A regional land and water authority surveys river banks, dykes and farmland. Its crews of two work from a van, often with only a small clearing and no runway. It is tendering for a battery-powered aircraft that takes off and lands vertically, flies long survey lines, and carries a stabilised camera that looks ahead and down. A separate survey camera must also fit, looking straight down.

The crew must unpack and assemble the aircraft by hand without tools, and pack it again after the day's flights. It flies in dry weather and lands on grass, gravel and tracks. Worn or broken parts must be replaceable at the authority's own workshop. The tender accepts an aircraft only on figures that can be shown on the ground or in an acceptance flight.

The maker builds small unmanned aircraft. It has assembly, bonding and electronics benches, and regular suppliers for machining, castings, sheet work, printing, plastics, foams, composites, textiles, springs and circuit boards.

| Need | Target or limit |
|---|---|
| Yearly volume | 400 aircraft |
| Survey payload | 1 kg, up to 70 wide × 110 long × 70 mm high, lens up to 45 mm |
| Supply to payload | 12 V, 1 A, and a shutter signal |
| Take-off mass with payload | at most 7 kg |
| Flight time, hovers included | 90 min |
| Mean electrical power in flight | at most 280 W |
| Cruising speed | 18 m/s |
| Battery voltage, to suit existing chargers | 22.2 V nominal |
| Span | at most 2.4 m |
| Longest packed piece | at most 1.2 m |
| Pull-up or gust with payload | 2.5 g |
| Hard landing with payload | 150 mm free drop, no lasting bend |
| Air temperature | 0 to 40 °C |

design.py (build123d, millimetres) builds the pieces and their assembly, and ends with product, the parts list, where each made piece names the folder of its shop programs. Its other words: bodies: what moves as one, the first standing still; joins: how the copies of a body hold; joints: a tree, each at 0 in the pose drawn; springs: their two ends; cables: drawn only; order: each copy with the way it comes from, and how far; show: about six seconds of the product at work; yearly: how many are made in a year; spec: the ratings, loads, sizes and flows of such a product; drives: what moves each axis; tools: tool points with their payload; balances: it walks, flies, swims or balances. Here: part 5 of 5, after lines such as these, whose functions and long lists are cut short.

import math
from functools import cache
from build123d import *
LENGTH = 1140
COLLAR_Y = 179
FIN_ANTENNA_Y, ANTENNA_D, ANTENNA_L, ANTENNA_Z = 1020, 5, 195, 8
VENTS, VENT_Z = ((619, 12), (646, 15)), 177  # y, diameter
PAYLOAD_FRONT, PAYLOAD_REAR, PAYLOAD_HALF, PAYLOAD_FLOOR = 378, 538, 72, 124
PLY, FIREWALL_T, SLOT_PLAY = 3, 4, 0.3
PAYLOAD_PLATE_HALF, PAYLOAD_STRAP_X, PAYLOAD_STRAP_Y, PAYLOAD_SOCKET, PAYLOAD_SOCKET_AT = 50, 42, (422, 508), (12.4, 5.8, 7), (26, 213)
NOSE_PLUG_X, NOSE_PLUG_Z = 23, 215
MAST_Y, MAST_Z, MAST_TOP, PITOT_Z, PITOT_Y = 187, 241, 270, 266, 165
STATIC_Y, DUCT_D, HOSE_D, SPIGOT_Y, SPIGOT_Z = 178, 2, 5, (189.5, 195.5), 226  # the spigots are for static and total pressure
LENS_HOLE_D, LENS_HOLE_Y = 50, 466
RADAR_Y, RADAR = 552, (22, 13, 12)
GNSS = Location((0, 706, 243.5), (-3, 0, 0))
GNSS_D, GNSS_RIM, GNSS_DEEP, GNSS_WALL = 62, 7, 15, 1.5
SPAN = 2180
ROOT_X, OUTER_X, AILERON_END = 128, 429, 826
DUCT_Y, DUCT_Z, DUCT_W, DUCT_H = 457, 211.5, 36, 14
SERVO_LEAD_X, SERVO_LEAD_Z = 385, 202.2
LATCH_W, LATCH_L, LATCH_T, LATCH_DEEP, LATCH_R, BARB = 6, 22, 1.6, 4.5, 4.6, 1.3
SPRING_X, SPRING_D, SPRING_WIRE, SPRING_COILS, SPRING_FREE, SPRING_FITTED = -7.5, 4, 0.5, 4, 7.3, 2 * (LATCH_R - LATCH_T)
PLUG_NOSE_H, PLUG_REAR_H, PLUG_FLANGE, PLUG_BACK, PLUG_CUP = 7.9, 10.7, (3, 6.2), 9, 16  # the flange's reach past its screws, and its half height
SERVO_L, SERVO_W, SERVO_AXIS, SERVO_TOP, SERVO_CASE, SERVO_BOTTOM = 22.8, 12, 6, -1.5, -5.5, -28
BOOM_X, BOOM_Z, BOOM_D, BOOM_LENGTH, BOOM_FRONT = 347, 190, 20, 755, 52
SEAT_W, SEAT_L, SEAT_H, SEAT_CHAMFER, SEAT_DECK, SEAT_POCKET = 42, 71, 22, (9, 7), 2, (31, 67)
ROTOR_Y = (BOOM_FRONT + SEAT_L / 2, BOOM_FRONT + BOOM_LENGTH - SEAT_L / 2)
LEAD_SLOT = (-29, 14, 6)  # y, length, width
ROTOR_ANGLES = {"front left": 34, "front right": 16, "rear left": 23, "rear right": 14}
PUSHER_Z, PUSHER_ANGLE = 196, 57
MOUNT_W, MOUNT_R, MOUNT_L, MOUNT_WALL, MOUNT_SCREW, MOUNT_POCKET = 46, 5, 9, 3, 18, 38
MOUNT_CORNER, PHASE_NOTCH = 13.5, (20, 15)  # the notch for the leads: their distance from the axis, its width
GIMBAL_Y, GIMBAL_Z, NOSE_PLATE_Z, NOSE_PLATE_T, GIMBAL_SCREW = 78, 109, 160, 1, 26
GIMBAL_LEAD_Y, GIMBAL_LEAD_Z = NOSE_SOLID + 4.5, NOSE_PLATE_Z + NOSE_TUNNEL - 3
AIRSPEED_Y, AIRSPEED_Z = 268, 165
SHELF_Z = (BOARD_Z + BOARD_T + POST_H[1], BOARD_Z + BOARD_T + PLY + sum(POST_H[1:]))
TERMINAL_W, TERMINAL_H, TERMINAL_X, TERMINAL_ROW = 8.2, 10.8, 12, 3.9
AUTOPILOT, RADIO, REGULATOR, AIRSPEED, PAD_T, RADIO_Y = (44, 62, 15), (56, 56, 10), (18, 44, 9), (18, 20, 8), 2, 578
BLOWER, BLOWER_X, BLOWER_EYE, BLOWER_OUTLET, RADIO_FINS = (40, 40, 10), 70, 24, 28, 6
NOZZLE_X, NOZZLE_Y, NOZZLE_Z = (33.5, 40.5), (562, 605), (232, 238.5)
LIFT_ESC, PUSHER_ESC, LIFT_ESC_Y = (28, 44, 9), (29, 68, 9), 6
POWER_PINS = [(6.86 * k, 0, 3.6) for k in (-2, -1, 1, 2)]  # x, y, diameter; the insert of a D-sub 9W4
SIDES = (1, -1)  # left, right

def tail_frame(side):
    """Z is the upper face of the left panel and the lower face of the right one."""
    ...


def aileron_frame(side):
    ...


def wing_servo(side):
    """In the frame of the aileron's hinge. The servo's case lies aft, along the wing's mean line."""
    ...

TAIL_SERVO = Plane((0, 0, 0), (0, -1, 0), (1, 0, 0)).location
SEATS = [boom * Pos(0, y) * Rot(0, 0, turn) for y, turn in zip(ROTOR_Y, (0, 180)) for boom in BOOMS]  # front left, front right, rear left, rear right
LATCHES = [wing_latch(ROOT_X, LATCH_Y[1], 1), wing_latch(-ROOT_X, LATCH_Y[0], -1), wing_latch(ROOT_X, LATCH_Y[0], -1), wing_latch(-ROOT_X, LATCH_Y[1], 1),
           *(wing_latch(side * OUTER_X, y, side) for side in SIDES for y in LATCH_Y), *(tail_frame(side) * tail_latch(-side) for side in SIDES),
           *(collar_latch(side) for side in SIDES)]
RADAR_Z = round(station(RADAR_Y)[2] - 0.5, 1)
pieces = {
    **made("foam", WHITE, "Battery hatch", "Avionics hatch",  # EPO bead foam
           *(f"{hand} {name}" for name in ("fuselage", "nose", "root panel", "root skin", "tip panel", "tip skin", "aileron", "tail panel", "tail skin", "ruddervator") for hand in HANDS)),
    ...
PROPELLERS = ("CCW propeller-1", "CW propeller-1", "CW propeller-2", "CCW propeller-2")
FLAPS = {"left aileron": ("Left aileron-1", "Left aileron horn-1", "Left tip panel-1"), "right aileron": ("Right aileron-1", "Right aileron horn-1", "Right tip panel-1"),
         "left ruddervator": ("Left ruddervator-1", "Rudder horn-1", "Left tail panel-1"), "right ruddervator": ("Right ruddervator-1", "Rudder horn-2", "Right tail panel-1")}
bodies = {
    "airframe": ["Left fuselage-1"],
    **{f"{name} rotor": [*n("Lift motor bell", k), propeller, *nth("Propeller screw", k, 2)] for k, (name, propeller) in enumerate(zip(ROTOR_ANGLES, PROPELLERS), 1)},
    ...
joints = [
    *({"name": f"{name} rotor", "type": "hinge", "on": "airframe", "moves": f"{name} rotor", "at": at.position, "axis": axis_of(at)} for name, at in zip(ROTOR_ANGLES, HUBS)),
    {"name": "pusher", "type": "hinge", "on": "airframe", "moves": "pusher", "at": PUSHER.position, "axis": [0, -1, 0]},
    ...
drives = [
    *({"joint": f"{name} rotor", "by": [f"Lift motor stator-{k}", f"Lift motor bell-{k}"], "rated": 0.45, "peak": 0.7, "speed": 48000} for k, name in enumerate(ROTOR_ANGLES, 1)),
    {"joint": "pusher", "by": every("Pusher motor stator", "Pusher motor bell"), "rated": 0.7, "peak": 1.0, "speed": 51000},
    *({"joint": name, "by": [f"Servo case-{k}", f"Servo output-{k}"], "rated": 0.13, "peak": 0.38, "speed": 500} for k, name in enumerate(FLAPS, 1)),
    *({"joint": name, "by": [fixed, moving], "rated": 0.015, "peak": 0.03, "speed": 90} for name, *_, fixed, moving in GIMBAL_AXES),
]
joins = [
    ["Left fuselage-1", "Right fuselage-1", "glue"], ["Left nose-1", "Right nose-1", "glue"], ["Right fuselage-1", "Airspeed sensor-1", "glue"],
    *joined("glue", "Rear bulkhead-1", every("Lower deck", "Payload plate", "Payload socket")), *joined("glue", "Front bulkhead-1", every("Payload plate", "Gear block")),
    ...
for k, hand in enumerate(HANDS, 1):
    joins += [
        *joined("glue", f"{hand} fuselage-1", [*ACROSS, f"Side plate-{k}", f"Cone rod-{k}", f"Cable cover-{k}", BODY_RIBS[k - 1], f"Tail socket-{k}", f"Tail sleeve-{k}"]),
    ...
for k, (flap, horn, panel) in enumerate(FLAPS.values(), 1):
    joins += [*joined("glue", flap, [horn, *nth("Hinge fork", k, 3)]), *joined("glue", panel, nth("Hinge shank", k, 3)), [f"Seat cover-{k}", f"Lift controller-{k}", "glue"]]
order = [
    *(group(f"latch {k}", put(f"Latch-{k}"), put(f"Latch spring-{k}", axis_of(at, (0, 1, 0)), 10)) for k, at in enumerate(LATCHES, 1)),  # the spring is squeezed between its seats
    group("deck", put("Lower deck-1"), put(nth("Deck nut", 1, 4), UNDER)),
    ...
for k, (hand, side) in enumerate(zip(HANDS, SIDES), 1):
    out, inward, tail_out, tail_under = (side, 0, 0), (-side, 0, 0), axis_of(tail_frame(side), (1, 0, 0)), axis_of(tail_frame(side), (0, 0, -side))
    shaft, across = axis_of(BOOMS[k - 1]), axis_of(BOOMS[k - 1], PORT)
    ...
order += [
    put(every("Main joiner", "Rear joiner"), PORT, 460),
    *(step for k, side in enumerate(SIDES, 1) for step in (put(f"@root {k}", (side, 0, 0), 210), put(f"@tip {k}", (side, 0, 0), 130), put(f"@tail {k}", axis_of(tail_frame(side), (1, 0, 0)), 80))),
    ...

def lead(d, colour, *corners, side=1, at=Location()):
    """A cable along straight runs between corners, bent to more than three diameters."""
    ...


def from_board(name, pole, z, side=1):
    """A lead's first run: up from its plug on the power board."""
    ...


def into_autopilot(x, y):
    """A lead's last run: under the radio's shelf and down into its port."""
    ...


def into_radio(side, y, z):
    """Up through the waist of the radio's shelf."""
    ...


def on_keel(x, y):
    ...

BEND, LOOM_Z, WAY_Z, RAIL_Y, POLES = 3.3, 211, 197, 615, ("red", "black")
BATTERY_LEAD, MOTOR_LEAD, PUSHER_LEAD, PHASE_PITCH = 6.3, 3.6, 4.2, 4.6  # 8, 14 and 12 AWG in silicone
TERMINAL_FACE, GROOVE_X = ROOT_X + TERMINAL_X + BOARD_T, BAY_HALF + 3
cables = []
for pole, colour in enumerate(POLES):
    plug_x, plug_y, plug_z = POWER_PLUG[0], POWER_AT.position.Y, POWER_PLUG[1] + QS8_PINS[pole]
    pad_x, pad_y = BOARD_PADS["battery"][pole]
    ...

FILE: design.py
for side, hand in zip(SIDES, ("left", "right")):
    servo_row, throttle_row = DUCT_Z - side * TERMINAL_ROW, DUCT_Z + side * TERMINAL_ROW
    for k, (way, place, rotor_y) in enumerate(zip((-1, 1), ("front", "rear"), ROTOR_Y)):  # to the wing's root, then through the wing and along the boom to each controller
        end = rotor_y - way * (LIFT_ESC_Y + LIFT_ESC[1] / 2)
        for pole, colour in enumerate(POLES):
            y, x, z = DUCT_Y + POWER_PINS[2 * k + pole][0], 53 - 4.5 * pole, 193 + 4.5 * k
            cables.append(lead(MOTOR_LEAD, colour, *from_board(f"{place} {hand}", pole, z, side), (x, 560, z), (x, 502 - 8 * (1 - k), z), (x, y, DUCT_Z),
                               (ROOT_X - PLUG_CUP, y, DUCT_Z), side=side))
            x, down = BOOM_X + way * 2.5 * (2 * pole - 1), DUCT_Y + (2 * pole - 1) * 2 + way * 5.5
            cables.append(lead(MOTOR_LEAD, colour, (ROOT_X + PLUG_CUP, y, DUCT_Z), (190, y, DUCT_Z), (300, down, DUCT_Z), (x, down, DUCT_Z), (x, down, 186.5), (x, end, 186.5), side=side))
        y = DUCT_Y + way * 1.4
        cables.append(lead(1.4, "white", (TERMINAL_FACE, y, throttle_row), (190, y, throttle_row), (300, DUCT_Y + way, 207), (BOOM_X, DUCT_Y + way, 207),
                           (BOOM_X, DUCT_Y + way, 183.6), (BOOM_X, end, 183.6), side=side))
    servo, wing = tail_frame(1) * TAIL_SERVO, aileron_frame(1) * wing_servo(1)
    for core, colour in zip((-1, 0, 1), ("brown", "red", "orange")):  # ground, 6 V and signal leave each servo's bottom; the aileron's plug lies beside its servo
        pad, y, x, port = DUCT_Y - 2.5 * core, DUCT_Y - core, SERVO_LEAD_X + core, 5 - 11 * side + core
        bottom = (wing * Pos(-core, 0, SERVO_BOTTOM)).position
        cables += [
            lead(1, colour, (TERMINAL_FACE, pad, servo_row), (190, pad, servo_row), (300, y, 216), (x, y, 216), (x, 495, SERVO_LEAD_Z), (x, 524, SERVO_LEAD_Z), (x, bottom.Y, bottom.Z), tuple(bottom), side=side),
            lead(1, colour, *(tuple((servo * Pos(10 + core, 0, SERVO_BOTTOM - z)).position) for z in (0, 8)), (17.5 + core, 1052, 198), (19 + core, 980, 200),
                 (19 + core, 670, 200), (port, 636, LOOM_Z), *into_autopilot(port, RAIL_Y + 2), side=side),
        ]
    cables += [
        lead(2.2, "grey", (ROOT_X - TERMINAL_X, DUCT_Y, DUCT_Z), (58, DUCT_Y, DUCT_Z), (58, 490, WAY_Z), (58, 560, WAY_Z), (54, RAIL_Y - 2.5, LOOM_Z), *into_autopilot(9 - 10 * side, RAIL_Y - 2.5), side=side),
        lead(2.4, "black", (NOSE_PLUG_X, COLLAR_Y - TERMINAL_X, NOSE_PLUG_Z), (NOSE_PLUG_X, GIMBAL_LEAD_Y, NOSE_PLUG_Z), (NOSE_PLUG_X, GIMBAL_LEAD_Y, GIMBAL_LEAD_Z),
             (8, GIMBAL_Y, GIMBAL_LEAD_Z), (8, GIMBAL_Y, NOSE_PLATE_Z), side=side),
    ]
cables += [lead(2, "black", (x, LIFT_ESC_Y - LIFT_ESC[1] / 2, -6), (x, LEAD_SLOT[0], -6), (x, LEAD_SLOT[0], SEAT_H / 2), at=at) for at in SEATS for x in (-3.2, 0, 3.2)]  # phases
# The pusher's phases are 12 AWG, and run 9 apart in the free air of the cone: they lose 7 W at its rated torque, and stay within 25 K of that air
cables += [lead(PUSHER_LEAD, "black", on_keel(9 * k, 74), (9 * k, 668, 162), (9 * k - 6, 800, 180), (-11, 960, 198 + 9 * k), (-11, 1028, 199 + 9 * k), (PHASE_PITCH * k, 1085, 207),
                (PHASE_PITCH * k, 1110, 209), (PHASE_PITCH * k, 1130, PUSHER_Z + PHASE_NOTCH[0]), (PHASE_PITCH * k, LENGTH + MOUNT_L, PUSHER_Z + PHASE_NOTCH[0])) for k in (-1, 0, 1)]


def in_groove(x, z):
    """From a nose connector along the wall to the avionics bay."""
    return ((NOSE_PLUG_X + x, COLLAR_Y + TERMINAL_X, NOSE_PLUG_Z), (NOSE_PLUG_X + x, 202 - x / 2, NOSE_PLUG_Z), (56, 208, z + 14), (58, 221, z), (GROOVE_X, 236, z), *along_bay(z))

def along_bay(z):
    return (GROOVE_X, 390, z), (68, 410, z), (68, 510, z), (63, 530, z - 4), (63, 550, z - 4)


cables += [
    lead(2, "grey", *in_groove(-3, 195), (62, 570, 204), (34, 590, LOOM_Z), *into_autopilot(0, 590)),  # gimbal control
    lead(2.2, "red", *in_groove(3, 189), (62, 568, 166), (30, 570, 166), *from_board("nose", 0, 166)[::-1]),  # gimbal supply, two cores
    lead(2.4, "blue", *in_groove(0, 195), (60, 566, 206), (40, 575, 206), *((-x, y, z) for x, y, z in into_radio(1, 575, 206)), side=-1),  # video
    lead(1.6, "grey", (58, AIRSPEED_Y - AIRSPEED[1] / 2, AIRSPEED_Z + 7), (58, 226, AIRSPEED_Z + 7), (58, 226, 189), (GROOVE_X, 237, 189), *along_bay(189), (62, 570, 202), (40, 580, LOOM_Z),
         *into_autopilot(20, 580), side=-1),  # airspeed
    *(lead(HOSE_D, "clear", (0, y, SPIGOT_Z), (0, y, 207), (-57.5, y + 2, 207), (-57.5, y + 8, AIRSPEED_Z - 5 + 6 * k), (-57.5, AIRSPEED_Y - AIRSPEED[1] / 2, AIRSPEED_Z - 5 + 6 * k))
      for k, y in enumerate(SPIGOT_Y)),  # silicone hoses 3 x 5, for static and total pressure
    lead(2.2, "red", *from_board("radio", 0, 185), *into_radio(1, 564, 205)),  # radio supply, two cores
    lead(1.6, "red", *from_board("blower", 0, 160), (-36, 631, 160), (BLOWER[2] - BLOWER_X, 631, 160)),  # blower, two cores
    lead(1.6, "grey", *into_radio(1, 580, LOOM_Z)[::-1], *into_autopilot(0, 580)),  # telemetry
    lead(2, "black", (0, FIN_ANTENNA_Y, ANTENNA_Z + ANTENNA_L), (0, FIN_ANTENNA_Y, 211), (8, 960, 211), (14, 660, 214), (14, 616, 214), (14, 616, SHELF_Z[1] + 8), (14, RADIO_Y + RADIO[1] / 2, SHELF_Z[1] + 8)),  # coaxial
    lead(2.2, "red", *from_board("payload", 0, 168), (20, 634, 168), (20, 634, PAYLOAD_SOCKET_AT[1] + 2), (PAYLOAD_SOCKET_AT[0] + 2.5, 560, PAYLOAD_SOCKET_AT[1]),
         (PAYLOAD_SOCKET_AT[0] + 2.5, PAYLOAD_REAR + PLY, PAYLOAD_SOCKET_AT[1])),  # payload supply, two cores
    lead(1.6, "grey", (PAYLOAD_SOCKET_AT[0] - 2.5, PAYLOAD_REAR + PLY, PAYLOAD_SOCKET_AT[1]), (PAYLOAD_SOCKET_AT[0] - 2.5, 560, PAYLOAD_SOCKET_AT[1]), *into_autopilot(0, 600)),  # shutter
    lead(2, "grey", *from_board("autopilot", 0, LOOM_Z), *into_autopilot(0, 570)),  # 5 V, volts and amps
    lead(2, "grey", *(tuple((GNSS * Pos(0, 0, -z)).position) for z in (GNSS_DEEP, 34)), (-27, 640, LOOM_Z - 4), (-27, 609, LOOM_Z - 4), *into_autopilot(-20, 600)),
    lead(1.6, "grey", (0, RADAR_Y - 5.5, RADAR_Z + RADAR[2]), (0, RADAR_Y - 5.5, LOOM_Z), *into_autopilot(-20, 570)),
    lead(1.4, "white", on_keel(0, 42), (0, 636, 160), (-11, 636, LOOM_Z), *into_autopilot(-11, RAIL_Y + 2)),  # pusher throttle
]

SPIN = {f"{name} rotor": 1 if "CCW" in propeller else -1 for name, propeller in zip(ROTOR_ANGLES, PROPELLERS)}


def lift(turns):
    return {name: way * 360 * turns for name, way in SPIN.items()}


product = {
    "name": "Fixed-wing VTOL drone",
    "yearly": 400,
    "pieces": pieces,
    "bodies": bodies,
    "joins": joins,
    "joints": joints,
    "drives": drives,
    "tools": [{"on": "Payload plate-1", "at": [0, LENS_HOLE_Y, PAYLOAD_FLOOR + 30], "payload_kg": 1}],
    "balances": True,
    "springs": [{"copy": f"Latch spring-{k}", **{end: ["airframe", (at * Pos(SPRING_X, 0, -LATCH_DEEP - LATCH_T - z)).position] for end, z in (("from", SPRING_FITTED), ("to", 0))}}
                for k, at in enumerate(LATCHES, 1)],
    "cables": cables,
    "order": order,
    "show": [
        {"move": {**lift(4), "gimbal pitch": 40, "gimbal yaw": 50}, "seconds": 1.5, "steady": True},
        {"move": {**lift(8), "pusher": 1080, "gimbal yaw": -90, "gimbal roll": 15, "gimbal pitch": -30}, "seconds": 1.5, "steady": True},
        {"move": {"pusher": 2160, "left aileron": 22, "right aileron": -28, "left ruddervator": -20, "right ruddervator": 28, "gimbal roll": -20, "gimbal pitch": 68}, "seconds": 1, "steady": True},
        {"move": {"pusher": 3240, "left aileron": -28, "right aileron": 22, "left ruddervator": 28, "right ruddervator": -20, "gimbal roll": 20, "gimbal yaw": 0}, "seconds": 1, "steady": True},
        {"move": {**lift(11), "pusher": 3600, **dict.fromkeys(FLAPS, 0), "gimbal roll": 0, "gimbal pitch": 0}, "seconds": 1.2, "steady": True},
    ],
    "spec": {"grams": 6100, "size": [SPAN, None, 420], "volts": 22.2, "watts": 280, "run_hours": 1.5,
             "flows": [{"of": "air", "in": [0, PITOT_Y + 1, PITOT_Z], "out": [0, SPIGOT_Y[1], SPIGOT_Z + 1], "bore": 1.5},
                       {"of": "air", "in": [3.2, STATIC_Y - 0.5, PITOT_Z + 0.6], "out": [0, SPIGOT_Y[0], SPIGOT_Z + 1], "bore": 0.8},
                       {"of": "air", "in": [-BLOWER_X - 8, VENTS[0][0], VENT_Z], "out": [-NOZZLE_X[0] - 1, sum(NOZZLE_Y) / 2, sum(NOZZLE_Z) / 2 - 0.5], "bore": 3}]},
}
